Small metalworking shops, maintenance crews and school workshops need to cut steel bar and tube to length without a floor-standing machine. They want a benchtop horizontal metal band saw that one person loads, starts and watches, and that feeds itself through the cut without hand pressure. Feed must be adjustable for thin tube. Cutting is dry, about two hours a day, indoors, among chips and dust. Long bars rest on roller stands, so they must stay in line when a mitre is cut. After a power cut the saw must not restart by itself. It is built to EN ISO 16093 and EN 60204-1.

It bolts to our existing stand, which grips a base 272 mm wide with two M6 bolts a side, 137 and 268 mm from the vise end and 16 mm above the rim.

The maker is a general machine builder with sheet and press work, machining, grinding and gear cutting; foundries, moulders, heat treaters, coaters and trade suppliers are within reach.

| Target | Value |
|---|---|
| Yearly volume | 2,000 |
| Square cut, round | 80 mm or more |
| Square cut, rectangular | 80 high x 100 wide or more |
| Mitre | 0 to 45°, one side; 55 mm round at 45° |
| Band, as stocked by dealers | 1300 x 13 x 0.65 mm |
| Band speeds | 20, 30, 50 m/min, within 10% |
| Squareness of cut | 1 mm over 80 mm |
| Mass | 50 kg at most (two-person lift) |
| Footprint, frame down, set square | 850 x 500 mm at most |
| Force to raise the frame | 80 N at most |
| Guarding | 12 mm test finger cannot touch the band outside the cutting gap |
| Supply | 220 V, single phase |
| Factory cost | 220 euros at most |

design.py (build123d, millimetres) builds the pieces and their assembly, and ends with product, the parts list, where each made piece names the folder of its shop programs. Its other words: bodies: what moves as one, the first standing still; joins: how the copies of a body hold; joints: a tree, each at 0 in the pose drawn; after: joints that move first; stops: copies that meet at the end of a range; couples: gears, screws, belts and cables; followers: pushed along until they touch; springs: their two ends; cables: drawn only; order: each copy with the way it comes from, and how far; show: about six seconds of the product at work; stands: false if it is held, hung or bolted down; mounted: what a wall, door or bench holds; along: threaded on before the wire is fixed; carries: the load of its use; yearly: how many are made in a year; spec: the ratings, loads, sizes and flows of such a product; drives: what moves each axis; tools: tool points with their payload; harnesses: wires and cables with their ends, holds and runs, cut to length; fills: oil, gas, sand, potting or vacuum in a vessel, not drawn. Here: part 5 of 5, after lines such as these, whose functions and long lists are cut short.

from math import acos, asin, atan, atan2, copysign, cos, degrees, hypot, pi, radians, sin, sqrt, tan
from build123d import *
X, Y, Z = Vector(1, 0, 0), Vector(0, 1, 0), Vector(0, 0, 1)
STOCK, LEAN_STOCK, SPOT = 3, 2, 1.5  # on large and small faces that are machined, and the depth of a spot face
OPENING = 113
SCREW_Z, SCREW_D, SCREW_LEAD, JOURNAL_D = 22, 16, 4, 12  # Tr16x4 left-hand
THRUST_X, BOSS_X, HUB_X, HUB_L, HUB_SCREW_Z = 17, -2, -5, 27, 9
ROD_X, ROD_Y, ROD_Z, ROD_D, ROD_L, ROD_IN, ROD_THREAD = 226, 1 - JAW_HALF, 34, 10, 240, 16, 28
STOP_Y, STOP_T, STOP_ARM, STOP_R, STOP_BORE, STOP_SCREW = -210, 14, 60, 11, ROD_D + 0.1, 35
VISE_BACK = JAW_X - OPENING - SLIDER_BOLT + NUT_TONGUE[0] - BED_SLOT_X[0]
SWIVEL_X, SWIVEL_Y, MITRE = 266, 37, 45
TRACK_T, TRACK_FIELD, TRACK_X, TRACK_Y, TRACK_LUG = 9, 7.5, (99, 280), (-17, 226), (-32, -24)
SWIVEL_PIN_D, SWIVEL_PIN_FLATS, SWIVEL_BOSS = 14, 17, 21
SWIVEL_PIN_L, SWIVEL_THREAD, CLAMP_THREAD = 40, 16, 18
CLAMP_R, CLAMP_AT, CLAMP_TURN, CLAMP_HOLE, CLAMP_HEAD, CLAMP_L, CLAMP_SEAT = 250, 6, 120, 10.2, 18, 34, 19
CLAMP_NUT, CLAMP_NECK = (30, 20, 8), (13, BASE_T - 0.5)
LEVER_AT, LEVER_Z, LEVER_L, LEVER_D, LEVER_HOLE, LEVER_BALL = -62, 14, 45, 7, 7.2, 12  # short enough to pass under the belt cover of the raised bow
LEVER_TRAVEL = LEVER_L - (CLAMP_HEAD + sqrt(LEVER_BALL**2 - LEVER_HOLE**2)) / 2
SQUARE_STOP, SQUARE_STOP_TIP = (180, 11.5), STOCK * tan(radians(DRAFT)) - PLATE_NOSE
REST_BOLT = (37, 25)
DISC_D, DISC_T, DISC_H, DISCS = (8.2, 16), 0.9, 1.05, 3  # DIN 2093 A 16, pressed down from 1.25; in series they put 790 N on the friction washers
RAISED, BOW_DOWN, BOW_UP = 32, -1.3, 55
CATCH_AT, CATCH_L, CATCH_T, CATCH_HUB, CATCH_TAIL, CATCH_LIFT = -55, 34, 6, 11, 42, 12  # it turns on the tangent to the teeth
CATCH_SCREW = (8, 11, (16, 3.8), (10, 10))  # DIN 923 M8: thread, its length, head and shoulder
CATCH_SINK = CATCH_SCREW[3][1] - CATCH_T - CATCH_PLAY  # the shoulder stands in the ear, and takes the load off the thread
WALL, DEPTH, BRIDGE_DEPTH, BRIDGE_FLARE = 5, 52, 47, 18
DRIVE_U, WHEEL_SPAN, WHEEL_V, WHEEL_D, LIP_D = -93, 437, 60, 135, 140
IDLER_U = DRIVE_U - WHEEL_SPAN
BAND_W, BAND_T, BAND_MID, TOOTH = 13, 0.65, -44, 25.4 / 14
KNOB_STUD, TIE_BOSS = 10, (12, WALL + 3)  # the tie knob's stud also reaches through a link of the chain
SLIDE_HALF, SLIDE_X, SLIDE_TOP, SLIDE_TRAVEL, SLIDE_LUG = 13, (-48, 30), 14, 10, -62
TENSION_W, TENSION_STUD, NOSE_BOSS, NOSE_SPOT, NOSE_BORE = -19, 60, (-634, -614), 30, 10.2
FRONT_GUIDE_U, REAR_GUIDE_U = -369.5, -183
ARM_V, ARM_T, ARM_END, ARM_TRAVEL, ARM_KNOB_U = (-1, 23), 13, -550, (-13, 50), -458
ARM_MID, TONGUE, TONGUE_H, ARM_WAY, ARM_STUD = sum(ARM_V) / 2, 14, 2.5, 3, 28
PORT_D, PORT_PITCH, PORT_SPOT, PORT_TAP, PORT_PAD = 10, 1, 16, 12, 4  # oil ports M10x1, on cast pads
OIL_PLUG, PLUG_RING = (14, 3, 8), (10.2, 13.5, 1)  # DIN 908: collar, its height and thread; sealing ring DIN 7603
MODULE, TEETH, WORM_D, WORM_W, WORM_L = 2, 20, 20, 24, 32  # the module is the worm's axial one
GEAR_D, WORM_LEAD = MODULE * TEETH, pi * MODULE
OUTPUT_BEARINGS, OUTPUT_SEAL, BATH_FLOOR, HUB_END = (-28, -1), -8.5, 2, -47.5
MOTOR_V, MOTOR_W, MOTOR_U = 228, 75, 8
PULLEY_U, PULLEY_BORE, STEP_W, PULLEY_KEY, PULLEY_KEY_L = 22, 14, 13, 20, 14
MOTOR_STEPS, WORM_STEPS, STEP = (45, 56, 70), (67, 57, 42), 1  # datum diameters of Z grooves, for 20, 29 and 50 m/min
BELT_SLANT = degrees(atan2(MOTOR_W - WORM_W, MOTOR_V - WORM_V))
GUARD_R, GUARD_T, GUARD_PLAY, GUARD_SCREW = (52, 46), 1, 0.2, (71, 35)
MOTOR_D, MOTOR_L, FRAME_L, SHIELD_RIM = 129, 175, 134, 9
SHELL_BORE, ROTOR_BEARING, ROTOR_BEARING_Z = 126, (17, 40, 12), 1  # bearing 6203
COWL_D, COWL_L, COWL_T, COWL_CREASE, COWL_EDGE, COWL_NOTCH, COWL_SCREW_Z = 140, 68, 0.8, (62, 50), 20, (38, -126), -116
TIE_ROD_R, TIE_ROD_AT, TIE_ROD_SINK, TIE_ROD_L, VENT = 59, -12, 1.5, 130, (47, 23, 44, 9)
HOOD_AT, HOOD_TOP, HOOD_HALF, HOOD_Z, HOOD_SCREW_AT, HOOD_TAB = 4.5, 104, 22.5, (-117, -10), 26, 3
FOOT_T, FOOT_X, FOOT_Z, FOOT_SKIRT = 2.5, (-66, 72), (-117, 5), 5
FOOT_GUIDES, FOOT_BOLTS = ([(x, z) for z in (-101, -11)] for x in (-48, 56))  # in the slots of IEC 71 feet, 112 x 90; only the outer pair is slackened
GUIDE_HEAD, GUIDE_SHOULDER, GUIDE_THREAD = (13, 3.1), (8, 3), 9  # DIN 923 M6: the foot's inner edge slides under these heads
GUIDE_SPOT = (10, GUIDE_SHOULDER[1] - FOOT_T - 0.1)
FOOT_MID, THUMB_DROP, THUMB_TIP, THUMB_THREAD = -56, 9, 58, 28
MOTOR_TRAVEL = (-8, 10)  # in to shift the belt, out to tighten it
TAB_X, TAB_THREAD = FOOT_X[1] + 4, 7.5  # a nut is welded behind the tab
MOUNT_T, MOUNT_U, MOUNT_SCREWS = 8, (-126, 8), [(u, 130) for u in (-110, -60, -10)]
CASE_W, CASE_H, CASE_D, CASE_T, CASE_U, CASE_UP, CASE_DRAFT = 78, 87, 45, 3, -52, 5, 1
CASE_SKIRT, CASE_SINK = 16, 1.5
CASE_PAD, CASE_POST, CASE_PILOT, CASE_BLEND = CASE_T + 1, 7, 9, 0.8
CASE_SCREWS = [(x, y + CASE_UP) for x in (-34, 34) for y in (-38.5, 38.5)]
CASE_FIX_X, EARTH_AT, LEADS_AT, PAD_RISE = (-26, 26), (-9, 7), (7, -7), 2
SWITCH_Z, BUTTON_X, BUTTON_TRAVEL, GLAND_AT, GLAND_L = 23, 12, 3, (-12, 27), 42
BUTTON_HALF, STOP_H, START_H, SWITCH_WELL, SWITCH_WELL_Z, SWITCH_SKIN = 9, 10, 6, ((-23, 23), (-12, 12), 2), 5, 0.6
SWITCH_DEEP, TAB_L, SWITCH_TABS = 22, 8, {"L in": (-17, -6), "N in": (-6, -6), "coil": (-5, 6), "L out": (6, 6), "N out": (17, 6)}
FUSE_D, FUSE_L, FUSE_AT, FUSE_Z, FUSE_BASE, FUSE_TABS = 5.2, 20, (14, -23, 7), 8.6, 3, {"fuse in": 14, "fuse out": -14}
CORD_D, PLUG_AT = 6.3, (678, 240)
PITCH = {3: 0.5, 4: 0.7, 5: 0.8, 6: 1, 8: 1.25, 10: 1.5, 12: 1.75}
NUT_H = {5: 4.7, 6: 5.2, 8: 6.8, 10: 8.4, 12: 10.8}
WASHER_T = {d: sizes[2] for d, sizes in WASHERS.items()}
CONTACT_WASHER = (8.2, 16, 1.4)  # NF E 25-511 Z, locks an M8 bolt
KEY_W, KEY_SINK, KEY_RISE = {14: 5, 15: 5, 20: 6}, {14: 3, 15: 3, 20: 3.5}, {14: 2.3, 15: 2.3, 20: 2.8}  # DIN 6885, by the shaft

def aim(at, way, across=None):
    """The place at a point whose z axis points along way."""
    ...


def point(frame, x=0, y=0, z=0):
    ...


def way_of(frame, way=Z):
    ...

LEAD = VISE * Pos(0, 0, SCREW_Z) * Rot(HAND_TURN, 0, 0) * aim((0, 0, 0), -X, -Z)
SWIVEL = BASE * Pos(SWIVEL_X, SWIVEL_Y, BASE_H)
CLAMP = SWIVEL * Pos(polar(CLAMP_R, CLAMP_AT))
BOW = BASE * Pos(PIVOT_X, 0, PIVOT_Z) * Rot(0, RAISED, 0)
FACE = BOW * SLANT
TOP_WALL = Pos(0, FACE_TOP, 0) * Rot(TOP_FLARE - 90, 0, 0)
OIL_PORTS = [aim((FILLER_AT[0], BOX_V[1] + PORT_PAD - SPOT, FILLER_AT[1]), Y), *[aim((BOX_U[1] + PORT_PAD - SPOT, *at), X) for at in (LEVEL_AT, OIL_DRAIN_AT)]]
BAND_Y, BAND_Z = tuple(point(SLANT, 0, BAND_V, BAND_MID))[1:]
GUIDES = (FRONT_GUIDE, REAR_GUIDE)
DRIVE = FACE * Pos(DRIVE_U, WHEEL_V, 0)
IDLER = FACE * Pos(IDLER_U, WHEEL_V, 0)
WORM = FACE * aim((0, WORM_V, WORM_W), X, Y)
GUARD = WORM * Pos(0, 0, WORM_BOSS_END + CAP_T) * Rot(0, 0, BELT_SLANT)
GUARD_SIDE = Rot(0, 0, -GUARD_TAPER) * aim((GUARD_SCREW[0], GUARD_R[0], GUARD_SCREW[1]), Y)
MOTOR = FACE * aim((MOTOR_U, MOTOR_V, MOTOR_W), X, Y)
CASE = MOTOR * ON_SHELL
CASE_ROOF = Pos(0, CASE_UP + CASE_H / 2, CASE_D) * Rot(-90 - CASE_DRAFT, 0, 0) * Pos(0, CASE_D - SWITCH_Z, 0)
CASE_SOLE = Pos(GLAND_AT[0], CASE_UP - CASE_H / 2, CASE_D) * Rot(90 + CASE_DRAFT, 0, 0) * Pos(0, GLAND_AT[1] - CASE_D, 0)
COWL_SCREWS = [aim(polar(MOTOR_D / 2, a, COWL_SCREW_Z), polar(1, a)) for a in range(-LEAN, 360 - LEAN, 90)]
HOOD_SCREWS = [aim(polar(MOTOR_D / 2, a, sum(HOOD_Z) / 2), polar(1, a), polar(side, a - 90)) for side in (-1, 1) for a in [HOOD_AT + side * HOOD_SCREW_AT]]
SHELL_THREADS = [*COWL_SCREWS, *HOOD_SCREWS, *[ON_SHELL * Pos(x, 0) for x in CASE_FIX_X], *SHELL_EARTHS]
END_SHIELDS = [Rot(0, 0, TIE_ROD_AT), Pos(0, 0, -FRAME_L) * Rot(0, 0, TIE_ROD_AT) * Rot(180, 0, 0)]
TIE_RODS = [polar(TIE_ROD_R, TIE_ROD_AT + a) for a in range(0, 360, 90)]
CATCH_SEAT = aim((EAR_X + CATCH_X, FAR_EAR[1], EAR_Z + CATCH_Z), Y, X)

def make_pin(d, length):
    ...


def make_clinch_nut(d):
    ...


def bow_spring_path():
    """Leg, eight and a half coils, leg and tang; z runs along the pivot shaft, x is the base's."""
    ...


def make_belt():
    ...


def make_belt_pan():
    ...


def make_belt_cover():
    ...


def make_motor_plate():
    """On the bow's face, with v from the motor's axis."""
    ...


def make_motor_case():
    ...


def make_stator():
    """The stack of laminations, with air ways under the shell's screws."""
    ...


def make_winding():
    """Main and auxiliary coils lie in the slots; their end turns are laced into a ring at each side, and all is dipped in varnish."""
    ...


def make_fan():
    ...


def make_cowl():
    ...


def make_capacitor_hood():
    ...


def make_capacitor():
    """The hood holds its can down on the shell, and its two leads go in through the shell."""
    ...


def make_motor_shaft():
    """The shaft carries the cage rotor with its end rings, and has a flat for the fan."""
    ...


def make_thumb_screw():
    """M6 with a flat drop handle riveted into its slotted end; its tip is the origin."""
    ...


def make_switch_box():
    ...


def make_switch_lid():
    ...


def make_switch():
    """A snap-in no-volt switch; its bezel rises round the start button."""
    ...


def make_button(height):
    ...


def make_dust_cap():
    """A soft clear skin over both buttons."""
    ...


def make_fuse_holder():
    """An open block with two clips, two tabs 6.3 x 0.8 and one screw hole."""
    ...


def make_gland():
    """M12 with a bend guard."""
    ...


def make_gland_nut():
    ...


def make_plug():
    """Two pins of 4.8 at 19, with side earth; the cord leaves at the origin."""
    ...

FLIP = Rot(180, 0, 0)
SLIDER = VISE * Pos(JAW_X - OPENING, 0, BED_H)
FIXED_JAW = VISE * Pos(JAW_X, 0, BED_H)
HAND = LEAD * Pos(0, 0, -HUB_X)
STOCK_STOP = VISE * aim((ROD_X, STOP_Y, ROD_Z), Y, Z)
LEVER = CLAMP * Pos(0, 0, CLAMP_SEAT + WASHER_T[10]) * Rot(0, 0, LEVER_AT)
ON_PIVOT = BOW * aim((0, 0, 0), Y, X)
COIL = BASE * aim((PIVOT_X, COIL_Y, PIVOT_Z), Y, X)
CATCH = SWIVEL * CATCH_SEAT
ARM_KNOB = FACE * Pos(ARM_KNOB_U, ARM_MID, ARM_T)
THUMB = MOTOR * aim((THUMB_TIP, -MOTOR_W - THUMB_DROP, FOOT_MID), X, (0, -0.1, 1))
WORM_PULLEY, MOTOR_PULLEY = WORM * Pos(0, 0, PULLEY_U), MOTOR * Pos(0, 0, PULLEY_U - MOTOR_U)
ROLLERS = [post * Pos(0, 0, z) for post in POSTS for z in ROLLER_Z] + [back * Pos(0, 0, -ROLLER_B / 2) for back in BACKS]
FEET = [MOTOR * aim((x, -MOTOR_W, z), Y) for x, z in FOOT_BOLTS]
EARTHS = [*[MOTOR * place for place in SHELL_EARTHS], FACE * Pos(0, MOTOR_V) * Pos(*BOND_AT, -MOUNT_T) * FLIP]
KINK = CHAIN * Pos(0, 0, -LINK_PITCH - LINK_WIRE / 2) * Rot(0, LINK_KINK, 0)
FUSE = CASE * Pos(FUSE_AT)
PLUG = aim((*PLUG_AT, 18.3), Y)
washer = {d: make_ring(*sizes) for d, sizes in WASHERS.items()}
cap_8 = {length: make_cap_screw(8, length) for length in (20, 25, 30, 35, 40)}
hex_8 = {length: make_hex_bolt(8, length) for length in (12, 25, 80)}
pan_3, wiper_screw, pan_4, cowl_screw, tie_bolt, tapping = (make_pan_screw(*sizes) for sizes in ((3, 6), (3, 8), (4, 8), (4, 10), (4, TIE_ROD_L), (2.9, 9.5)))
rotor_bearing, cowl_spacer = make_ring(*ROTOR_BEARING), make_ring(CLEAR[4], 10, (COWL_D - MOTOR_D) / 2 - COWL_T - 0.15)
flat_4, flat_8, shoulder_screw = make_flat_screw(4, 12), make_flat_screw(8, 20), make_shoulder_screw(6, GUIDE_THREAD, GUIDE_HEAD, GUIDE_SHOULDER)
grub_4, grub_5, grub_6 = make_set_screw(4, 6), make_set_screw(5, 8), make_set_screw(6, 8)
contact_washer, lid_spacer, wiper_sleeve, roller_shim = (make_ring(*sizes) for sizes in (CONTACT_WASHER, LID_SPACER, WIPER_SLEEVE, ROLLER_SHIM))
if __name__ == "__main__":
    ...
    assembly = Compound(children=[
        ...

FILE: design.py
        *[pulley * aim((PULLEY_BORE / 2 - KEY_SINK[PULLEY_BORE] + KEY_W[PULLEY_BORE] + 8, 0, 1.5 * STEP_W), X) * grub_5 for pulley in (WORM_PULLEY, MOTOR_PULLEY)],  # Pulley screw
        WORM_PULLEY * Pos(0, 0, (STEP + 0.5) * STEP_W) * Rot(0, 0, BELT_SLANT) * make_belt(),  # Belt-1
        GUARD * make_belt_pan(),  # Belt pan-1
        GUARD * make_belt_cover(),  # Belt cover-1
        GUARD * GUARD_SIDE * Pos(0, 0, -2 * GUARD_T - GUARD_PLAY) * FLIP * make_clinch_nut(4),  # Pan nut-1
        GUARD * GUARD_SIDE * pan_4,  # Belt cover screw-1
        FACE * Pos(0, MOTOR_V, 0) * make_motor_plate(),  # Motor plate-1
        *[FACE * Pos(*at, MOUNT_T - SPOT) * cap_8[20] for at in MOUNT_SCREWS],  # Motor plate screw
        MOTOR * make_motor_case(),  # Motor case-1
        MOTOR * make_motor_shaft(),  # Motor shaft-1
        MOTOR * make_stator(),  # Motor stator-1
        MOTOR * make_winding(),  # Motor winding-1
        *[MOTOR * place * Pos(0, 0, ROTOR_BEARING_Z) * FLIP * rotor_bearing for place in END_SHIELDS],  # Motor bearing
        MOTOR * make_fan(),  # Motor fan-1
        MOTOR * make_cowl(),  # Motor cowl-1
        *[MOTOR * place * cowl_spacer for place in COWL_SCREWS],  # Cowl spacer
        *[MOTOR * place * Pos(0, 0, (COWL_D - MOTOR_D) / 2) * cowl_screw for place in COWL_SCREWS],  # Cowl screw
        MOTOR * Rot(0, 0, HOOD_AT) * make_capacitor(),  # Run capacitor-1
        MOTOR * make_capacitor_hood(),  # Capacitor hood-1
        *[MOTOR * place * Pos(0, 0, HOOD_TAB) * pan_4 for place in HOOD_SCREWS],  # Hood screw
        *[MOTOR * Pos(at - Z * TIE_ROD_SINK) * tie_bolt for at in TIE_RODS],  # Tie bolt
        *[place * Pos(0, 0, FOOT_T + CONTACT_WASHER[2]) * hex_8[12] for place in FEET],  # Foot bolt
        *[place * Pos(0, 0, FOOT_T) * contact_washer for place in FEET],  # Foot washer
        *[MOTOR * aim((x, -MOTOR_W - GUIDE_SPOT[1], z), Y) * shoulder_screw for x, z in FOOT_GUIDES],  # Foot guide screw
        THUMB * make_thumb_screw(),  # Thumb screw-1

        CASE * make_switch_box(),  # Switch box-1
        *[CASE * Pos(x, 0, CASE_PAD) * pan_4 for x in CASE_FIX_X],  # Switch box screw
        *[place * washer[4] for place in EARTHS],  # Earth washer
        *[place * Pos(0, 0, WASHER_T[4]) * pan_4 for place in EARTHS],  # Earth screw
        FUSE * make_fuse_holder(),  # Fuse holder-1
        FUSE * Pos(0, 0, FUSE_BASE) * tapping,  # Holder screw-1
        FUSE * aim((-FUSE_L / 2, 0, FUSE_Z), X) * make_pin(FUSE_D, FUSE_L),  # Fuse-1
        CASE * Pos(0, 0, CASE_D) * make_switch_lid(),  # Switch lid-1
        *[CASE * Pos(*at, CASE_D + CASE_T - CASE_SINK) * tapping for at in CASE_SCREWS],  # Switch lid screw
        CASE * CASE_ROOF * make_switch(),  # Switch-1
        CASE * CASE_ROOF * Pos(-BUTTON_X, 0, BUTTON_TRAVEL) * make_button(STOP_H),  # Stop button-1
        CASE * CASE_ROOF * Pos(BUTTON_X, 0, BUTTON_TRAVEL) * make_button(START_H),  # Start button-1
        CASE * CASE_ROOF * make_dust_cap(),  # Dust cap-1
        CASE * CASE_SOLE * make_gland(),  # Cord gland-1
        CASE * CASE_SOLE * Pos(0, 0, -CASE_T) * FLIP * make_gland_nut(),  # Gland nut-1
        PLUG * make_plug(),  # Plug-1
    ])


# ---------------------------------------------------------------- the product
U, V, W, UP = way_of(FACE, X), way_of(FACE, Y), way_of(FACE), way_of(BOW)
IRON, SHEET, BAR, SHAFT = "cast iron", "steel DC01", "free-cutting steel 11SMnPb30", "steel C45"
BLACK, PALE, OXIDE, BRIGHT, ZINC, PLASTIC = "#202022 paint", "#d4d6d0 paint", "blackened steel", "steel", "zinc steel", "black plastic"
MOTOR_NAME = "single-phase capacitor motor 220 V 450 W input, 1400 rpm, foot mounted, with thermal protector and a third lead from behind it"
SWITCH_NAME = "no-volt release switch, two-pole, 250 V 6 A, with coil terminal A1"
THRUST_NAME = "thrust ball bearing 51101, 12x26x9"
CHAIN_NAME = "welded chain 3.6 x 21, zinc plated"
MOTOR_RPM, MOTOR_NM, MOTOR_AMPS = 1400, 1.9, 2.2
BAND_PULL, WHEEL_NM = 1600, 23  # of both runs of the band, and at the drive wheel on the middle step


def made(material, finish, *names):
    return {name: {"folder": name.lower().replace(" ", "_"), "material": material, "finish": finish} for name in names}


def bought(item, finish, *names, **more):
    return {name: {"bought": item, "finish": finish, **more} for name in names}


def thread(d, length, on=Location(), male=False, pitch=None):
    return {"male": male, "d": d, "pitch": pitch or PITCH[d], "from": point(on), "to": point(on, 0, 0, -length)}


def copies(text):
    """Names of copies from "Base, Key-3, Bed screw x4"."""
    names = []
    for item in text.split(", "):
        name, times, count = item.rpartition(" x")
        names += [f"{name}-{k + 1}" for k in range(int(count))] if times else [item if item[-1].isdigit() or item[0] == "@" else item + "-1"]
    return names


def put(text, way=None, travel=60, **more):
    return {"put": copies(text), **({"from": way, "travel": travel} if way is not None else {}), **more}


def joint(name, kind, on, moves, at, axis, limits=None, **more):
    return {"name": name, "type": kind, "on": on, "moves": moves, "at": point(at), "axis": axis, **({"range": list(limits)} if limits else {}), **more}


def roller(k):
    return f"Roller inner-{k}, Roller outer-{k}"


def in_box(*points):
    return [point(CASE, *at) for at in points]


def guide_steps(k, head):
    """Steps of assembly for a guide head with its rollers; k is 0 at the front, 1 at the rear."""
    ahead, side = way_of(GUIDES[k], X), way_of(GUIDES[k], Y)
    return [
        put(head), put(roller(9 + k), ahead, 30), put(f"Roller shim-{2 * k + 1}, Roller shim-{2 * k + 2}", ahead, 30), put(f"Back roller pin-{k + 1}", side, 40),
        put(f"Plain post-{k + 1}, Eccentric post-{k + 1}", -UP, 30), put(f"Post screw-{k + 1}", -side, 15), put(f"Eccentric screw-{k + 1}", side, 15),
        *[put(roller(4 * k + n), -UP, 20) for n in (2, 1, 4, 3)],
        put(f"Post nut-{2 * k + 1}, Post nut-{2 * k + 2}", -UP, 20),
    ]


pieces = {
    **made(SHEET, BLACK, "Base", "Belt pan", "Belt cover"),
    **made(SHEET, PALE, "Blade cover", "Front shield", "Rear shield"),
    **made(SHEET, OXIDE, "Pointer"),
    **made(IRON, BLACK, "Vise bed", "Fixed jaw", "Moving jaw", "Stock stop", "Track", "Swivel plate", "Motor plate"),
    **made(IRON, BLACK, "Tension slide", "Guide arm", "Guide bracket", "Front guide head", "Rear guide head"),
    **made(IRON, PALE, "Bow"),
    **made(IRON, IRON, "Vise nut", "Drive wheel", "Idler wheel"),
    **made("aluminium A356", BLACK, "Hand wheel"),
    **made("aluminium 6061-T6", "aluminium", "Motor pulley", "Worm pulley"),
    **made("aluminium 5052-H32", "aluminium", "Mitre scale"),
    **made("mild steel S235", OXIDE, "Clamp nut", "Tilt block", "Slide strip", "Output cap", "Pivot sleeve", "Pivot collar"),
    **made("structural steel S355", OXIDE, "Pivot stay", "Bow catch"),
    **made("mild steel S235", BRIGHT, "Worm sleeve"),
    **made("alloy steel 42CrMo4", OXIDE, "Stop rod"),
    **made("mild steel S235", BLACK, "Gearbox lid"),
    **made(BAR, OXIDE, "Swivel pin", "Clamp screw", "Plain post", "Eccentric post", "Worm cap"),
    **made("bolt steel 23MnB4", OXIDE, "Clamp lever"),
    **made(BAR, BRIGHT, "Idler spacer", "Worm spacer", "Axle washer", "Wheel washer"),
    **made(SHAFT, OXIDE, "Lead screw", "Pivot shaft"),
    **made(SHAFT, ZINC, "Pivot end washer"),
    **made(SHAFT, BRIGHT, "Output shaft", "Idler axle"),
    **made("case-hardening steel 16MnCr5", BRIGHT, "Worm shaft"),
    **made("phenolic laminate", "#4a3020 plastic", "Friction washer"),
    **made("spring steel", OXIDE, "Bow spring", "Slide spring"),
    **made("rubber NBR", "black rubber", "Gasket", "Chip wiper"),
    **made("ABS V0", PLASTIC, "Switch box", "Switch lid"),
    **bought("bimetal saw band 1300 x 13 x 0.65, 14 tpi", "#6a6a66 paint", "Band", material="spring steel", grams=84, flexible=True),
    **bought("worm wheel, module 2, 20 teeth, throated and hobbed for a one-start right-hand worm of 20, keyed bore 15", "bronze", "Worm wheel", material="bronze CuSn12", grams=208),
    **bought("cogged V-belt ZX 17, datum length 472", "black rubber", "Belt", material="rubber CR", grams=28),
    **bought(MOTOR_NAME, BLACK, "Motor case", material="steel", grams=1220, threads=[
        *[thread(4, 6, place) for place in SHELL_THREADS],
        *[thread(4, SHIELD_RIM - TIE_ROD_SINK, Pos(at + Z * (SHIELD_RIM - FRAME_L))) for at in TIE_RODS],
        thread(6, TAB_THREAD, aim((TAB_X, -MOTOR_W - THUMB_DROP, FOOT_MID), X))]),
    **bought(MOTOR_NAME, BRIGHT, "Motor shaft", material="steel", grams=1720),
    **bought(MOTOR_NAME, BRIGHT, "Motor stator", material="electrical steel M400-50A", grams=2450),
    **bought(MOTOR_NAME, "#3c2016 paint", "Motor winding", material="copper", grams=1150),  # enamelled wire in varnish
    **bought(MOTOR_NAME, BRIGHT, "Motor bearing", material="steel", grams=65),  # its inner ring turns with the shaft
    **bought(MOTOR_NAME, "#b8b8b4 plastic", "Motor fan", material="PP", grams=30),
    **bought(MOTOR_NAME, BLACK, "Motor cowl", material="steel", grams=250),
    **bought(MOTOR_NAME, "#b8b8b4 plastic", "Cowl spacer", material="PA6", grams=0.3),
    **bought(MOTOR_NAME, "#e8e8e4 plastic", "Run capacitor", material="PP", grams=80),
    **bought(MOTOR_NAME, BLACK, "Capacitor hood", material="steel", grams=115),
    **bought("pan head tie bolt M4x130", ZINC, "Tie bolt", material="steel", grams=13, threads=[thread(4, 20, Pos(0, 0, 20 - TIE_ROD_L), male=True)]),
    **bought(SWITCH_NAME, "#f0dc10 plastic", "Switch", material="PA6 V0", grams=55),
    **bought(SWITCH_NAME, "#b0281e plastic", "Stop button", material="PA6 V0", grams=3),
    **bought(SWITCH_NAME, "#6fae8a plastic", "Start button", material="PA6 V0", grams=3),
    **bought(SWITCH_NAME, "clear", "Dust cap", material="silicone", grams=1),
    **bought("fuse holder for 5x20, 250 V 6.3 A, with tabs 6.3", PLASTIC, "Fuse holder", material="PA6 V0", grams=3),
    **bought("fuse 5x20 T 4 A H 250 V", "#e8e8e4 plastic", "Fuse", material="steatite", grams=1),  # a ceramic tube with plated caps
    **bought("cable gland M12x1.5 with bend guard", PLASTIC, "Cord gland", material="PA6", grams=6, threads=[thread(12, 8, male=True, pitch=1.5)]),
    **bought("gland lock nut M12x1.5", PLASTIC, "Gland nut", material="PA6", grams=1, threads=[thread(12, 4, FLIP, pitch=1.5)]),
    **bought("moulded mains plug CEE 7/7, 250 V 16 A", PLASTIC, "Plug", material="PVC", grams=45),
    # knobs and grip are plastic on steel studs, and the grip turns on its stud
    **bought("star knob 63, stud M10x60", PLASTIC, "Tension knob", material="steel", grams=125, threads=[thread(10, TENSION_STUD, male=True)]),
    **bought("star knob 44, stud M8x28", PLASTIC, "Arm knob", material="steel", grams=45, threads=[thread(8, ARM_STUD, male=True)]),
    **bought("star knob 24, stud M6x10", PLASTIC, "Cover knob", material="steel", grams=8, threads=[thread(6, KNOB_STUD, male=True)]),
    **bought("star knob 24, long hub, stud M6x10", PLASTIC, "Tie knob", material="steel", grams=9, threads=[thread(6, KNOB_STUD, male=True)]),
    **bought("revolving tapered handle 58, stud M6", PLASTIC, "Crank grip", material="steel", grams=25, threads=[thread(6, 9, male=True)]),
    **bought("thumb screw M6x28 with drop handle", OXIDE, "Thumb screw", material="steel", grams=18, threads=[thread(6, THUMB_THREAD, FLIP, male=True)]),
    **bought(CHAIN_NAME + ", end link with pin", ZINC, "Pin link", material="steel", grams=8),
    **bought(CHAIN_NAME, ZINC, "Chain link", material="steel", grams=5),
    **bought("BEARING 6202 2RS", BRIGHT, "Gear bearing inner", "Gear bearing outer"),
    **bought("BEARING 6204 2RS", BRIGHT, "Wheel bearing inner", "Wheel bearing outer"),
    **bought("BEARING 6001 2RS", BRIGHT, "Idler bearing inner", "Idler bearing outer"),
    **bought("BEARING 625 2RS", BRIGHT, "Roller inner", "Roller outer"),
    **bought(THRUST_NAME, BRIGHT, "Thrust bearing inner", material="bearing steel 100Cr6", grams=14),
    **bought(THRUST_NAME, BRIGHT, "Thrust bearing outer", material="bearing steel 100Cr6", grams=8),
    **bought("lip seal 15x26x7", "black rubber", "Lip seal", material="rubber NBR", grams=5),
    **bought("lip seal 20x35x7", "black rubber", "Output lip seal", material="rubber NBR", grams=8),
    **bought("ORING 32x1.5", "black rubber", "Cap O-ring", material="rubber NBR"),
    **bought("screw plug DIN 908 M10x1", ZINC, "Oil level plug", "Oil drain plug", material="steel", grams=7, threads=[thread(PORT_D, OIL_PLUG[2], male=True, pitch=PORT_PITCH)]),
    **bought("breather plug M10x1 with sintered filter", "brass", "Filler breather", material="brass C360", grams=12, threads=[thread(PORT_D, OIL_PLUG[2], male=True, pitch=PORT_PITCH)]),
    **bought("sealing ring DIN 7603 A 10x13.5x1", "copper", "Sealing ring", material="copper", grams=0.5),
    **bought("shim washer DIN 988 20x28x1", BRIGHT, "Wheel spacer", material="steel", grams=2.4),
    **bought("shim washer 5x8x0.25", BRIGHT, "Roller shim", material="steel", grams=0.06),
    **bought("spacer ring 5.3x8x1.6", ZINC, "Lid spacer", material="steel", grams=0.4),
    **bought("spacer sleeve 3.2x5x3.5", ZINC, "Wiper sleeve", material="steel", grams=0.3),
    **bought("circlip DIN 471 15x1", OXIDE, "Circlip", material="spring steel", grams=0.7, flexible=True),
    **bought("parallel key DIN 6885 A 5x5x14", BRIGHT, "Key", material="steel C45", grams=2.6),
    **bought("parallel key DIN 6885 A 5x5x28", BRIGHT, "Worm wheel key", material="steel C45", grams=5.3),
    **bought("parallel key DIN 6885 AB 6x6x18", BRIGHT, "Drive wheel key", material="steel C45", grams=4.9),
    **bought("ISO2338 5x24", BRIGHT, "Back roller pin"),
    **bought("ISO2338 6x28", BRIGHT, "Tilt pin"),
    **bought("CLINCH M4", ZINC, "Pan nut"),
    **bought("ISO4762 M4x16", OXIDE, "Worm cap screw"),
    **bought("ISO4762 M5x12", OXIDE, "Lid screw"),
    **bought("ISO4762 M5x20", OXIDE, "Bracket screw"),
    **bought("ISO4762 M6x16", OXIDE, "Pivot bolt", "Strip bolt"),
    **bought("ISO4762 M6x35", OXIDE, "Stock stop screw"),
    **bought("ISO4762 M8x20", OXIDE, "Motor plate screw"),
    **bought("ISO4762 M8x25", OXIDE, "Bed screw", "Head screw"),
    **bought("ISO4762 M8x30", OXIDE, "Tracking lock screw"),
    **bought("ISO4762 M8x35", OXIDE, "Jaw screw"),
    **bought("ISO4762 M8x40", OXIDE, "Tracking screw"),
    **bought("ISO4017 M8x12", OXIDE, "Foot bolt"),
    **bought("slotted shoulder screw DIN 923 M6, shoulder 8x3", OXIDE, "Foot guide screw", material="steel", grams=6, threads=[thread(6, GUIDE_THREAD, male=True)]),
    **bought("slotted shoulder screw DIN 923 M8, shoulder 10x10", OXIDE, "Catch screw", material="steel", grams=15, threads=[thread(*CATCH_SCREW[:2], male=True)]),
    **bought("ISO4017 M8x25", OXIDE, "Guide bracket bolt"),
    **bought("ISO4017 M8x80", OXIDE, "Rest bolt"),
    **bought("ISO4017 M10x35", OXIDE, "Fixed jaw bolt"),
    **bought("ISO10642 M4x12", OXIDE, "Output cap screw", "Axle screw"),
    **bought("ISO10642 M6x16", OXIDE, "Wheel screw"),
    **bought("ISO10642 M8x20", OXIDE, "Track screw"),
    **bought("ISO7045 M3x6", OXIDE, "Front shield screw", "Rear shield screw"),
    **bought("ISO7045 M3x8", OXIDE, "Wiper screw"),
    **bought("ISO7045 M4x8", ZINC, "Hood screw", "Switch box screw", "Earth screw"),
    **bought("ISO7045 M4x8", OXIDE, "Pointer screw", "Cover screw", "Belt cover screw"),
    **bought("ISO7045 M4x10", ZINC, "Cowl screw"),
    **bought("ISO7045 M5x20", OXIDE, "Chain screw"),
    **bought("TAPPING 2.9x9.5", ZINC, "Switch lid screw", "Holder screw"),
    **bought("ISO4026 M4x6", OXIDE, "Post screw", "Eccentric screw"),
    **bought("ISO4026 M5x8", OXIDE, "Pulley screw"),
    **bought("ISO4026 M6x8", OXIDE, "Hand wheel screw"),
    **bought("ISO4026 M6x25", OXIDE, "Feed screw"),
    **bought("ISO4026 M6x30", OXIDE, "Square stop screw"),
    **bought("ISO4032 M5", OXIDE, "Chain nut", "Bracket nut", "Post nut"),
    **bought("ISO4032 M6", OXIDE, "Square stop nut", "Feed nut"),
    **bought("ISO4032 M8", OXIDE, "Bed nut", "Track nut", "Rest nut"),
    **bought("ISO4032 M10", OXIDE, "Rod nut"),
    **bought("ISO7040 M10", ZINC, "Swivel nut"),
    **bought("ISO7040 M8", OXIDE, "Pivot nut"),
    **bought("serrated lock washer DIN 6798 A 4.3", ZINC, "Earth washer", material="spring steel", grams=0.2),
    **bought("serrated contact washer NF E 25-511 8.2x16x1.4", OXIDE, "Foot washer", material="spring steel", grams=1.6),
    **bought("ISO7089 M3", OXIDE, "Wiper washer"),
    **bought("ISO7089 M5", OXIDE, "Bracket washer"),
    **bought("ISO7089 M6", OXIDE, "Strip washer"),
    **bought("ISO7089 M8", OXIDE, "Tracking washer", "Arm washer", "Guide bracket washer", "Head washer"),
    **bought("ISO7089 M10", OXIDE, "Clamp washer", "Swivel washer", "Tension washer"),
    **bought("ISO7089 M12", OXIDE, "Thrust washer"),
    **bought("disc spring DIN 2093 A 16x8.2x0.9", OXIDE, "Disc spring", material="spring steel", grams=1),
    **bought("DIN137 M12", OXIDE, "Wave washer"),
    **bought("wide washer ISO 7093 8.4x24x2", OXIDE, "Jaw washer", "Pivot washer", material="steel", grams=6),
}
for name, planned in {
    "Track": thread(6, TRACK_LUG[1] - TRACK_LUG[0], aim((SQUARE_STOP[0], TRACK_LUG[0], SQUARE_STOP[1]), -Y)),
    "Swivel plate": thread(8, SWIVEL_BOSS - TRACK_T, Pos(*REST_BOLT, SWIVEL_BOSS)),
    "Swivel pin": thread(10, SWIVEL_THREAD, Pos(0, 0, SWIVEL_THREAD - SWIVEL_PIN_L), male=True),
    "Clamp screw": thread(10, CLAMP_THREAD, Pos(0, 0, CLAMP_THREAD - CLAMP_L), male=True),
    "Clamp nut": thread(10, CLAMP_NUT[2] + CLAMP_NECK[1], Pos(0, 0, CLAMP_NECK[1])),
}.items():
    pieces[name]["threads"] = [planned]
pieces["Swivel plate"]["threads"].append(thread(*CATCH_SCREW[:2], CATCH_SEAT * Pos(0, 0, -CATCH_SINK)))
pieces["Bow"]["threads"] = [thread(PORT_D, WALL + PORT_PAD - SPOT, port, pitch=PORT_PITCH) for port in OIL_PORTS]
pieces["Clamp lever"]["set"] = True

FRONT_ROLLERS = (1, 2, 3, 4, 9)
MOTOR_STILL = "Motor case, Motor stator, Motor winding, Motor bearing x2, Motor cowl, Cowl spacer x4, Run capacitor, Capacitor hood"
INTO_BOX = -way_of(CASE * CASE_SOLE)
TABS = {name: {"on": "Switch-1", "by": "spade 6.3", "at": point(CASE * CASE_ROOF, *at, -SWITCH_DEEP - TAB_L / 2), "out": -way_of(CASE * CASE_ROOF)} for name, at in SWITCH_TABS.items()}
TABS |= {name: {"on": "Fuse holder-1", "by": "spade 6.3", "at": point(FUSE, x, 0, FUSE_BASE + TAB_L / 2), "out": way_of(FUSE), "row": way_of(FUSE, Y)} for name, x in FUSE_TABS.items()}
CORES = [("L", "1", "brown", MOTOR_AMPS, "fuse in"), ("N", "2", "blue", MOTOR_AMPS, "N in"), ("PE", "3", "green-yellow", 0, "earth")]
BOW_RANGE = (BOW_DOWN - RAISED, BOW_UP - RAISED)
TENSION_IN = NOSE_BOSS[0] - WASHER_T[10] + TENSION_STUD - IDLER_U - SLIDE_LUG
ARM_KNOB_IN = ARM_STUD - WASHER_T[8] - ARM_T - ARM_WAY
TURNS_SHUT, TURNS_OPEN = 360 * OPENING / SCREW_LEAD, -360 * VISE_BACK / SCREW_LEAD

product = {
    "name": "Benchtop metal band saw",
    "yearly": 2000,
    "pieces": pieces,
    "bodies": {
        "frame": copies("Base"),
        "chain": copies("Chain link x3"),
        "vise screw": copies("Lead screw, Thrust bearing inner, Thrust washer, Wave washer, Hand wheel, Hand wheel screw, Crank grip"),
        "vise jaw": copies("Moving jaw, Vise nut, Jaw washer, Jaw screw"),
        "stock stop": copies("Stock stop, Stock stop screw"),
        "swivel": copies("Swivel plate, Pointer, Pointer screw x2, Rest bolt, Rest nut, Clamp washer, Bow spring, Feed screw, Feed nut, Catch screw, Pivot sleeve, Pivot collar"),
        "catch": copies("Bow catch"),
        "clamp nut": copies("Clamp nut"),
        "clamp screw": copies("Clamp screw"),
        "clamp lever": copies("Clamp lever"),
        "bow": copies(
            f"Bow, Pivot shaft, Pivot end washer, Pivot bolt, Friction washer x2, Pivot washer, Disc spring x{DISCS}, Pivot nut, Blade cover, Cover screw x4, Cover knob x2, "
            "Pivot stay, Bracket washer x2, Bracket screw x2, Bracket nut x2, Tie knob, Band, Slide strip x2, Strip washer x4, Strip bolt x4, Slide spring, "
            "Guide bracket, Guide bracket washer, Guide bracket bolt, Rear guide head, Head washer-2, Head screw-2, Plain post-2, Eccentric post-2, "
            "Post screw-2, Eccentric screw-2, Post nut-3, Post nut-4, Back roller pin-2, Roller shim-3, Roller shim-4, Roller inner-5, Roller inner-6, Roller inner-7, Roller inner-8, Roller inner-10, "
            "Rear shield, Rear shield screw x2, Chip wiper, Wiper sleeve x2, Wiper washer x2, Wiper screw x2, Wheel bearing outer, Gear bearing outer x3, Worm sleeve, Output lip seal, Lip seal, "
            "Output cap, Output cap screw x3, Worm cap, Cap O-ring, Worm cap screw x3, Gasket, Lid spacer x4, Gearbox lid, Lid screw x4, Belt, Belt pan, Pan nut, Motor plate, Motor plate screw x3, "
            "Sealing ring x3, Filler breather, Oil level plug, Oil drain plug, Foot bolt x2, Foot washer x2, Foot guide screw x2, Earth washer-3, Earth screw-3"),
        # the tilt block, the eccentric posts, the guide heads and the stop screws are set once and locked, and have no joints
        "tension slide": copies("Tension slide, Tilt block, Tilt pin, Tracking washer, Tracking screw, Tracking lock screw, Idler axle, Idler bearing inner x2, Idler spacer, Axle washer, Axle screw"),
        "tension knob": copies("Tension knob, Tension washer"),
        "idler": copies("Idler wheel, Idler bearing outer x2"),
        "guide arm": copies(
            "Guide arm, Front guide head, Head washer-1, Head screw-1, Plain post-1, Eccentric post-1, Post screw-1, Eccentric screw-1, Post nut x2, Back roller pin-1, "
            "Roller shim x2, Roller inner x4, Roller inner-9, Front shield, Front shield screw x2"),
        "arm knob": copies("Arm knob, Arm washer"),
        **{f"roller {k}": [f"Roller outer-{k}"] for k, _ in enumerate(ROLLERS, 1)},
        "drive wheel": copies(
            "Output shaft, Worm wheel, Worm wheel key, Drive wheel, Drive wheel key, Wheel spacer, Wheel washer, Wheel screw, Wheel bearing inner, Gear bearing inner-1, Circlip x2"),
        "worm": copies("Worm shaft, Worm spacer, Gear bearing inner-2, Gear bearing inner-3, Circlip-3, Key-1, Worm pulley, Pulley screw-1"),
        "motor": copies(
            f"{MOTOR_STILL}, Cowl screw x4, Hood screw x2, Tie bolt x4, Switch box, Switch box screw x2, Earth washer x2, "
            "Earth screw x2, Fuse holder, Holder screw, Fuse, Switch lid, Switch lid screw x4, Switch, Dust cap, Cord gland, Gland nut"),
        "start button": copies("Start button"),
        "stop button": copies("Stop button"),
        "rotor": copies("Motor shaft, Motor fan, Key-2, Motor pulley, Pulley screw-2"),
        "thumb screw": copies("Thumb screw"),
        "belt cover": copies("Belt cover"),
        "belt cover screw": copies("Belt cover screw"),
    },
    "joints": [
        joint("chain", "hinge", "frame", "chain", KINK, Y, slack=True),
        joint("hand wheel", "hinge", "frame", "vise screw", LEAD * Pos(0, 0, -THRUST_X / 2), X, (TURNS_OPEN, TURNS_SHUT), holds_by=copies("Thrust washer, Vise bed")),
        joint("vise", "slide", "frame", "vise jaw", SLIDER, X, (-VISE_BACK, OPENING)),
        # slackened, the stop also swings round its rod
        joint("length stop", "slide", "frame", "stock stop", STOCK_STOP, -Y, (STOP_Y + STOP_T - ROD_Y + NUT_H[ROD_D], STOP_Y + STOP_T - ROD_Y + ROD_L - ROD_IN), comes_out=True, holds_by=copies("Stock stop screw, Stop rod")),
        joint("mitre", "hinge", "frame", "swivel", SWIVEL * Pos(0, 0, TRACK_T), Z, (0, MITRE), after={"mitre clamp": 60}, holds_by=copies("Swivel plate, Track")),
        joint("clamp nut", "slide", "swivel", "clamp nut", CLAMP, Z, (-PITCH[10] * CLAMP_TURN / 360, 0)),
        joint("mitre clamp", "screw", "clamp nut", "clamp screw", CLAMP, Z, (0, CLAMP_TURN), pitch=PITCH[10]),  # slack by then; with its bar slid through, it turns on either way
        joint("tommy bar", "slide", "clamp screw", "clamp lever", LEVER * Pos(0, 0, LEVER_Z), -way_of(LEVER, X), (0, LEVER_TRAVEL), holds_by="hand"),
        joint("catch", "hinge", "swivel", "catch", CATCH * Pos(0, 0, CATCH_T / 2), -Y, (0, CATCH_LIFT), holds_by="hand"),
        joint("bow", "hinge", "swivel", "bow", ON_PIVOT * Pos(0, 0, SWIVEL_Y), Y, BOW_RANGE, after={"catch": CATCH_LIFT}, holds_by=copies("Bow catch, Pivot stay")),
        joint("band tension", "slide", "bow", "tension slide", IDLER, U, (0, SLIDE_TRAVEL)),  # this band is taut at 0; a longer one lets the slide go on by its take-up
        joint("tension knob", "screw", "tension slide", "tension knob", IDLER * Pos(SLIDE_LUG, 0, TENSION_W), -U, (0, 360 * TENSION_IN / PITCH[10]), pitch=PITCH[10], comes_out=True),
        joint("idler", "hinge", "tension slide", "idler", IDLER * Pos(0, 0, BAND_MID), W),
        joint("arm clamp", "screw", "bow", "arm knob", ARM_KNOB, W, (0, 360 * ARM_KNOB_IN / PITCH[8]), pitch=PITCH[8], comes_out=True),
        joint("guide arm", "slide", "bow", "guide arm", ARM_KNOB, U, ARM_TRAVEL, after={"arm clamp": 180}, holds_by=copies("Arm washer, Guide arm")),
        *[joint(f"roller {k}", "hinge", "guide arm" if k in FRONT_ROLLERS else "bow", f"roller {k}", place, way_of(place)) for k, place in enumerate(ROLLERS, 1)],
        joint("drive wheel", "hinge", "bow", "drive wheel", DRIVE * Pos(0, 0, OUTPUT_BEARINGS[1]), W),
        joint("worm", "hinge", "bow", "worm", WORM, U),
        joint("belt tension", "slide", "bow", "motor", FEET[0], V, MOTOR_TRAVEL, holds_by=copies("Motor case, Motor plate")),
        joint("thumb screw", "screw", "motor", "thumb screw", THUMB, V, (-360 * MOTOR_TRAVEL[1] / PITCH[6], 360 * (TAB_X - THUMB_TIP) / PITCH[6]), pitch=PITCH[6], comes_out=True),
        joint("motor", "hinge", "motor", "rotor", MOTOR, U),
        # springs inside the switch bring its buttons back
        *[joint(name, "slide", "motor", f"{name} button", CASE * CASE_ROOF * Pos(x, 0), -way_of(CASE * CASE_ROOF), (0, BUTTON_TRAVEL), holds_by=copies(f"Switch, {name.title()} button"))
          for name, x in (("start", BUTTON_X), ("stop", -BUTTON_X))],
        joint("cover screw", "screw", "bow", "belt cover screw", GUARD * GUARD_SIDE, way_of(GUARD * GUARD_SIDE), (0, 5400), pitch=PITCH[4], comes_out=True),
        joint("belt cover", "slide", "bow", "belt cover", GUARD, U, (0, 70), comes_out=True, after={"bow": BOW_RANGE[0], "cover screw": 5400}),
    ],

    "stops": [
        {"joint": "vise", "at": OPENING, "between": copies("Moving jaw, Fixed jaw")},
        {"joint": "vise", "at": -VISE_BACK, "between": copies("Vise nut, Vise bed")},
        {"joint": "mitre", "at": 0, "between": copies("Swivel plate, Square stop screw")},
        {"joint": "mitre", "at": MITRE, "between": copies("Clamp screw, Track")},
        *[{"joint": "tommy bar", "at": end, "between": copies("Clamp lever, Clamp screw")} for end in (0, LEVER_TRAVEL)],
        {"joint": "catch", "at": 0, "between": copies("Bow catch, Pivot stay")},
        {"joint": "catch", "at": CATCH_LIFT, "between": copies("Bow catch, Swivel plate")},
        {"joint": "bow", "at": BOW_RANGE[0], "between": copies("Bow, Rest bolt")},
        {"joint": "bow", "at": BOW_RANGE[1], "between": copies("Bow, Swivel plate")},
        {"joint": "band tension", "at": SLIDE_TRAVEL, "between": copies("Tension slide, Bow")},
        *[{"joint": "belt tension", "at": end, "between": copies("Motor case, Foot bolt")} for end in MOTOR_TRAVEL],
        *[{"joint": "guide arm", "at": end, "between": copies("Guide arm, Arm knob")} for end in ARM_TRAVEL],
    ],
    "couples": [
        {"follows": "vise", "drive": "hand wheel", "ratio": SCREW_LEAD / 360, "between": copies("Vise nut, Lead screw"), "left": True},
        {"follows": "worm", "drive": "motor", "between": copies("Worm pulley, Motor pulley"), "belt": "Belt-1"},
        {"follows": "drive wheel", "drive": "worm", "ratio": 1 / TEETH, "between": copies("Worm wheel, Worm shaft")},
        {"follows": "idler", "drive": "drive wheel", "between": copies("Idler wheel, Drive wheel"), "belt": "Band-1"},
    ],
    "followers": [
        {"joint": "clamp nut", "between": copies("Clamp screw, Clamp washer"), "toward": -1},
        {"joint": "band tension", "between": copies("Tension washer, Bow"), "toward": 1},
        {"joint": "belt tension", "between": copies("Thumb screw, Motor plate"), "toward": -1},
    ],
    "springs": [
        {"copy": "Bow spring-1", "from": ["swivel", point(COIL, *(bow_spring_path() @ 1))], "to": ["bow", point(COIL, *(bow_spring_path() @ 0))]},
        {"copy": "Slide spring-1", "from": ["bow", point(FACE, NOSE_BOSS[1], WHEEL_V, TENSION_W)], "to": ["tension slide", point(IDLER, SLIDE_LUG, 0, TENSION_W)]},
    ],
    "joins": [[*copies(pair), kind] for kind, pairs in {
        "press": ["Idler axle, Tilt block", "Tilt pin, Tension slide", "Pan nut, Belt pan",
                  "Back roller pin-1, Front guide head", "Back roller pin-2, Rear guide head",
                  "Output lip seal, Bow", "Lip seal, Worm cap", "Idler bearing outer-1, Idler wheel", "Idler bearing outer-2, Idler wheel",
                  "Wheel bearing inner, Output shaft", "Gear bearing inner-1, Output shaft", "Gear bearing inner-2, Worm shaft", "Gear bearing inner-3, Worm shaft"],
        "glue": ["Mitre scale, Track"],
        "snap": ["Switch, Switch box", "Fuse, Fuse holder"],
        "linked": ["Chain link-2, Chain link-1", "Chain link-3, Chain link-2"],
    }.items() for pair in pairs],
    "drives": [{"joint": "motor", "by": copies("Motor case, Motor shaft"), "rated": MOTOR_NM, "peak": 3.8, "speed": 6 * MOTOR_RPM, "brake": False}],
    "tools": [
        {"on": "Band-1", "at": point(BOW, (FRONT_GUIDE_U + REAR_GUIDE_U) / 2, BAND_Y, BAND_Z - BAND_W / 2), "payload_kg": 0},
        {"on": "Vise bed-1", "at": point(FIXED_JAW, -45), "payload_kg": 25},  # half a metre of 90 bar
    ],
    "carries": [{"on": ["Vise bed-1"], "newtons": 250}],
    "fills": [{"in": "Bow-1", "of": "mineral oil", "litres": 0.1}],
    "stands": False,
    "mounted": ["Base-1"],  # bolted to its stand, over whose edge the chain hangs
    # Supply: one phase from the plug, 220 V, 2.2 A, through a 3 x 1.0 cord that the gland grips, and a slow 4 A fuse in its live core.
    # The two-pole no-volt switch starts and stops the only load, the 450 W motor, through the motor's own leads U1 and U2.
    # The run capacitor and the thermal protector are wired inside the motor. The earth core has a screw of its own on the motor's shell.
    # The switch's coil is fed from behind the protector by the motor's third lead, A1: an overload drops the switch, and only the start button restarts the saw.
    # The motor slides on its plate to tighten the belt, so a lead under it bonds the plate and the bow to the shell.
    "harnesses": [
        {"name": "Mains cord", "after": "Switch-1",
         "ends": {
             "plug": {"on": "Plug-1", "drawn": "Plug-1", "by": "mould", "at": point(PLUG), "out": -Y},
             "strip": {"by": "strip", "body": "motor", "at": point(CASE * CASE_SOLE, 0, 0, -13), "along": INTO_BOX},
             **{name: TABS[name] for name in ("fuse in", "N in")},
             "earth": {"on": "Earth screw-1", "by": "ring M4", "at": point(EARTHS[0], z=WASHER_T[4]), "out": -UP, "row": -Y}},
         "holds": {"gland": {"by": "Cord gland-1", "at": point(CASE * CASE_SOLE, 0, 0, GLAND_L / 2 - 4), "along": INTO_BOX}},
         "runs": [
             ["plug", 555, [680, 130, 25], [640, 45, 105], [566, 0, 186], [525, 2, 260], [509, 12, 304], "gland", 30, "strip"],
             ["strip", 65, *in_box((-7, -14, 29), (8, -12, 33), (22, -17, 36)), "fuse in"],
             ["strip", 38, "N in"],
             ["strip", 70, *in_box((-17, -14, 27), (-27, -14, 20), (-23, -20, 9), (-11, -15, 5)), "earth"]],
         "cables": [{"kind": "3x1.0 cable", "d": CORD_D, "from": "plug", "to": "strip", "cores": [[net, pin, pin, colour, amps] for net, pin, colour, amps, _ in CORES]}],
         "wires": [[net, f"strip.{pin}", f"{end}.1", f"1.0 mm2 {colour}", amps] for net, pin, colour, amps, end in CORES]},
        {"name": "Fuse link", "after": "Switch-1",
         "ends": {name: TABS[name] for name in ("fuse out", "L in")},
         "runs": [["fuse out", 50, *in_box((-3, -19, 37), (-13, -6, 36)), "L in"]],
         "wires": [["L fused", "fuse out.1", "L in.1", "0.75 mm2 brown", MOTOR_AMPS]]},
        {"name": "Motor leads", "after": "Switch-1",
         "ends": {
             "motor": {"on": "Motor case-1", "by": "lead", "at": point(CASE, *LEADS_AT, PAD_RISE), "out": -Y, "row": U, "pitch": 4},
             **{name: TABS[name] for name in ("coil", "L out", "N out")}},
         "runs": [["motor", 29, "coil"], ["motor", 27, "L out"], ["motor", 28, "N out"]],
         "wires": [["A1", "coil.1", "motor.1", "0.75 mm2 white", 0.02], ["U1", "L out.1", "motor.2", "0.75 mm2 red", MOTOR_AMPS],
                   ["U2", "N out.1", "motor.3", "0.75 mm2 black", MOTOR_AMPS]]},
        {"name": "Bonding lead", "after": "Earth screw-3",
         "ends": {
             "shell": {"on": "Earth screw-2", "by": "ring M4", "at": point(EARTHS[1], z=WASHER_T[4]), "out": U, "row": -W},
             "plate": {"on": "Earth screw-3", "by": "ring M4", "at": point(EARTHS[2], z=WASHER_T[4]), "out": -U, "row": -W}},
         "runs": [["shell", 42, "plate"]],
         "wires": [["PE", "shell.1", "plate.1", "1.0 mm2 flex green-yellow"]]},
    ],
    "order": [
        # vise and base
        {"group": "vise", "steps": [
            put("Vise bed"), put("Vise nut", -Z), put("Moving jaw", Z), put("Jaw washer", Z), put("Jaw screw", Z),
            put("Thrust bearing inner, Thrust bearing outer", -Z), put("Lead screw", X, 290, lead=-SCREW_LEAD, at=point(LEAD)),
            put("Thrust washer", -X), put("Wave washer", -X), put("Hand wheel", -X),
            put("Hand wheel screw", way_of(HAND, X), 20), put("Crank grip", -X), put("Fixed jaw", X), put("Fixed jaw bolt x2", X),
            put("Rod nut", -Y), put("Stop rod", -Y)]},
        put("Base"), put("@vise", Z, 100), put("Bed screw x4", Z), put("Bed nut x4", -Z, 20),
        put("Track", Z), put("Track screw x3", Z), put("Track nut x3", -Z, 20), put("Mitre scale", Z),
        put("Swivel plate", path=[X * 20, Z * 120]), put("Swivel pin", Z), put("Swivel washer", -Z, 20), put("Swivel nut", -Z, 20), put("Square stop screw", -Y), put("Square stop nut", -Y),
        {"group": "clamp", "steps": [put("Clamp screw"), put("Clamp lever", way_of(LEVER, X), 30)]},
        put("Clamp washer", Z), put("@clamp", Z), put("Clamp nut", -Z, 20),
        put("Pointer", Z), put("Pointer screw x2", Z), put("Rest nut", Z), put("Rest bolt", Z, 100),
        {"group": "chain", "steps": [  # bought as one welded length
            put("Pin link"), *[put(f"Chain link-{k}", in_place="opened") for k in (1, 2, 3)], put("Chain screw", -X, 30), put("Chain nut-1", X, 30)]},
        put("@chain", -X, 20), put("Chain nut-2", X, 15),
        {"group": "output", "steps": [put("Output shaft"), put("Wheel bearing inner, Wheel bearing outer", -W)]},
        {"group": "worm", "steps": [
            put("Worm shaft"), put("Gear bearing inner-2, Gear bearing outer-2", U, 140), put("Worm spacer, Worm sleeve", U, 130),
            put("Gear bearing inner-3, Gear bearing outer-3", U, 90), put("Circlip-3", U, 70)]},
        {"group": "worm cap", "steps": [put("Worm cap"), put("Lip seal", U, 20), put("Cap O-ring", -U, 10)]},
        {"group": "worm pulley", "steps": [put("Worm pulley"), put("Pulley screw-1", V, 30)]},
        {"group": "motor pulley", "steps": [put("Motor pulley"), put("Pulley screw-2", V, 30)]},
        {"group": "belt pan", "steps": [put("Belt pan"), put("Pan nut", -way_of(GUARD * GUARD_SIDE), 10)]},
        {"group": "idler", "steps": [
            put("Idler wheel"), put("Idler bearing inner-2, Idler bearing outer-2", W, 20), put("Idler spacer", -W, 20), put("Idler bearing inner-1, Idler bearing outer-1", -W, 20)]},
        {"group": "slide", "steps": [
            put("Tension slide"), put("Tilt block", -W), put("Tilt pin", V, 40), put("Idler axle", -W), put("Tracking washer", W), put("Tracking screw", W), put("Tracking lock screw", W)]},
        {"group": "front guide", "steps": guide_steps(0, "Front guide head") + [put("Guide arm", -U, 40), put("Head washer-1", U), put("Head screw-1", U),
            put("Front shield", -V, 60), put("Front shield screw x2", -Y)]},
        {"group": "rear guide", "steps": guide_steps(1, "Rear guide head") + [put("Guide bracket", U, 40), put("Head washer-2", -U), put("Head screw-2", -U)]},
        {"group": "motor", "steps": [
            put(f"{MOTOR_STILL}, Motor shaft, Motor fan"),
            *[put(f"{name} screw-{k}", way_of(MOTOR * place), 15) for name, places in (("Cowl", COWL_SCREWS), ("Hood", HOOD_SCREWS)) for k, place in enumerate(places, 1)],
            put("Tie bolt x4", U, TIE_ROD_L + 10), put("Switch box", -Y), put("Switch box screw x2", -Y), put("Earth washer", -Y), put("Earth screw", -Y),
            put("Fuse holder", -Y), put("Holder screw", -Y), put("Fuse", -Y),
            put("Cord gland", way_of(CASE * CASE_SOLE), 20), put("Gland nut", -way_of(CASE * CASE_SOLE), 10),
            put("Switch, Stop button, Start button, Dust cap", way_of(CASE * CASE_ROOF), 40), put("Switch lid", -Y), put("Switch lid screw x4", -Y)]},
        {"group": "bow", "steps": [
            # gearbox
            put("Bow"), put("Output lip seal", -W), put("@output", -W, 110), put("Output cap", -W), put("Output cap screw x3", -W),
            put("Gear bearing inner-1, Gear bearing outer-1", W), put("Circlip-1", W), put("Worm wheel key", U, 8), put("Worm wheel", W), put("Circlip-2", W),
            put("@worm", U, 130, lead=WORM_LEAD, at=point(WORM)), put("@worm cap", U, 70),
            put("Gasket", W), put("Lid spacer x4", W), put("Gearbox lid", W), put("Lid screw x4", W),
            put("Sealing ring-2, Sealing ring-3", U, 20), put("Oil level plug, Oil drain plug", U, 20),
            # tensioner, guides and band
            put("@slide", -W), put("Slide strip-1", V, 20), put("Slide strip-2", -V, 20), put("Strip washer x4", W), put("Strip bolt x4", W),
            put("Slide spring", -W), put("Tension washer", -U), put("Tension knob", -U, 80),
            put("@idler", -W), put("Axle washer", -W), put("Axle screw", -W),
            put("Pivot stay", -W, 40), put("Bracket nut x2", -UP, 40),
            put("Bracket washer x2", way_of(FACE * TOP_WALL)), put("Bracket screw x2", way_of(FACE * TOP_WALL)),
            put("Wheel spacer", -W), put("Drive wheel key", U, 8), put("Drive wheel", -W, 30), put("Wheel washer", -W), put("Wheel screw", -W),
            put("@front guide", path=[U * 54, W * 90]), put("Arm washer", W), put("Arm knob", W),
            put("@rear guide", -Y, 90), put("Guide bracket washer", W), put("Guide bracket bolt", W),
            put("Band", in_place="threaded"),  # the closed loop is laid over the wheels and twisted up into the guides
            put("Rear shield", -UP), put("Rear shield screw x2", -UP),
            put("Chip wiper", UP), put("Wiper sleeve x2", -U, 20), put("Wiper washer x2", -U, 20), put("Wiper screw x2", -U, 20),
            put("Blade cover", path=[Y * 5, -UP * 60]), put("Cover screw x4", -W, 20), put("Cover knob x2", -W, 20), put("Tie knob", -Y),
            # motor and belt
            put("Motor plate", W), put("Motor plate screw x3", W), put("Sealing ring-1", V, 15), put("Filler breather", V, 15),
            put("Foot guide screw x2", W), put("@motor", path=[V * 26, W * 60]),
            *[put(f"Foot {name}-{k}", path=[W * 13, V * v / 7, U * 2 * (z - FOOT_MID)]) for name in ("washer", "bolt") for k, (v, z) in enumerate(FOOT_BOLTS, 1)],
            put("Earth washer-2, Earth washer-3", -W), put("Earth screw-2, Earth screw-3", -W),
            put("Thumb screw", V), put("@belt pan", U), put("Worm cap screw x3", U),
            put("Key x2", V, 8), put("@worm pulley", U), put("@motor pulley", U),
            put("Belt", in_place="wound"),  # rolled over the rims with the motor slid in
            put("Belt cover", U), put("Belt cover screw", way_of(GUARD * GUARD_SIDE), 20)]},
        put("Bow spring", path=[-Y * 16, Z * 120]), put("Pivot sleeve, Pivot collar", path=[X * 12, Z * 60]),
        put("Friction washer x2", Z), put("@bow", UP, 150), put("Pivot shaft", Y, 200),
        put("Pivot end washer", -Y), put("Pivot bolt", -Y), put("Pivot washer", Y),
        *[put(f"Disc spring-{k + 1}", Y) for k in range(DISCS)], put("Pivot nut", Y),
        put("Bow catch", Y), put("Catch screw", Y), put("Feed screw", -X, 30), put("Feed nut", -X, 30),
        put("Stock stop", -Y, 170), put("Stock stop screw", -X, 20), put("Plug", Z),
    ],
    "show": [
        {"move": {"hand wheel": 3600}, "seconds": 1.2},
        {"move": {"start": BUTTON_TRAVEL, "catch": CATCH_LIFT}, "seconds": 0.3},
        {"move": {"start": 0, "bow": BOW_RANGE[0], "motor": 14400}, "seconds": 1.7, "steady": True},
        {"move": {"stop": BUTTON_TRAVEL}, "seconds": 0.2},
        {"move": {"stop": 0, "bow": 0, "mitre clamp": 60}, "seconds": 0.8},
        {"move": {"catch": 0, "mitre": MITRE}, "seconds": 1},
        {"move": {"mitre clamp": 0, "start": BUTTON_TRAVEL, "catch": CATCH_LIFT}, "seconds": 0.3},
        {"move": {"start": 0, "bow": BOW_RANGE[0], "motor": 25200}, "seconds": 1.3, "steady": True},
    ],
    "spec": {
        "grams": 42000,
        "size": [810, 500, 595],
        "volts": 220, "watts": 450,
        "mates": [["Drive wheel-1", "keyed hub 20"], ["Worm wheel-1", "keyed hub 15"], ["Motor pulley-1", "keyed hub 14"], ["Worm pulley-1", "keyed hub 14"]],
        "work": [{"drive": "hand wheel", "by": "hand", "out": "vise", "travel": OPENING + VISE_BACK, "newtons": 2500},
                 {"drive": "tension knob", "by": "hand", "out": "band tension", "travel": SLIDE_TRAVEL, "newtons": BAND_PULL}],
        "loads": [{"on": "Idler wheel-1", "newtons": BAND_PULL, "way": U, "at": point(IDLER, 0, 0, BAND_MID)}, {"joint": "drive wheel", "newton_metres": WHEEL_NM}],
    },
}
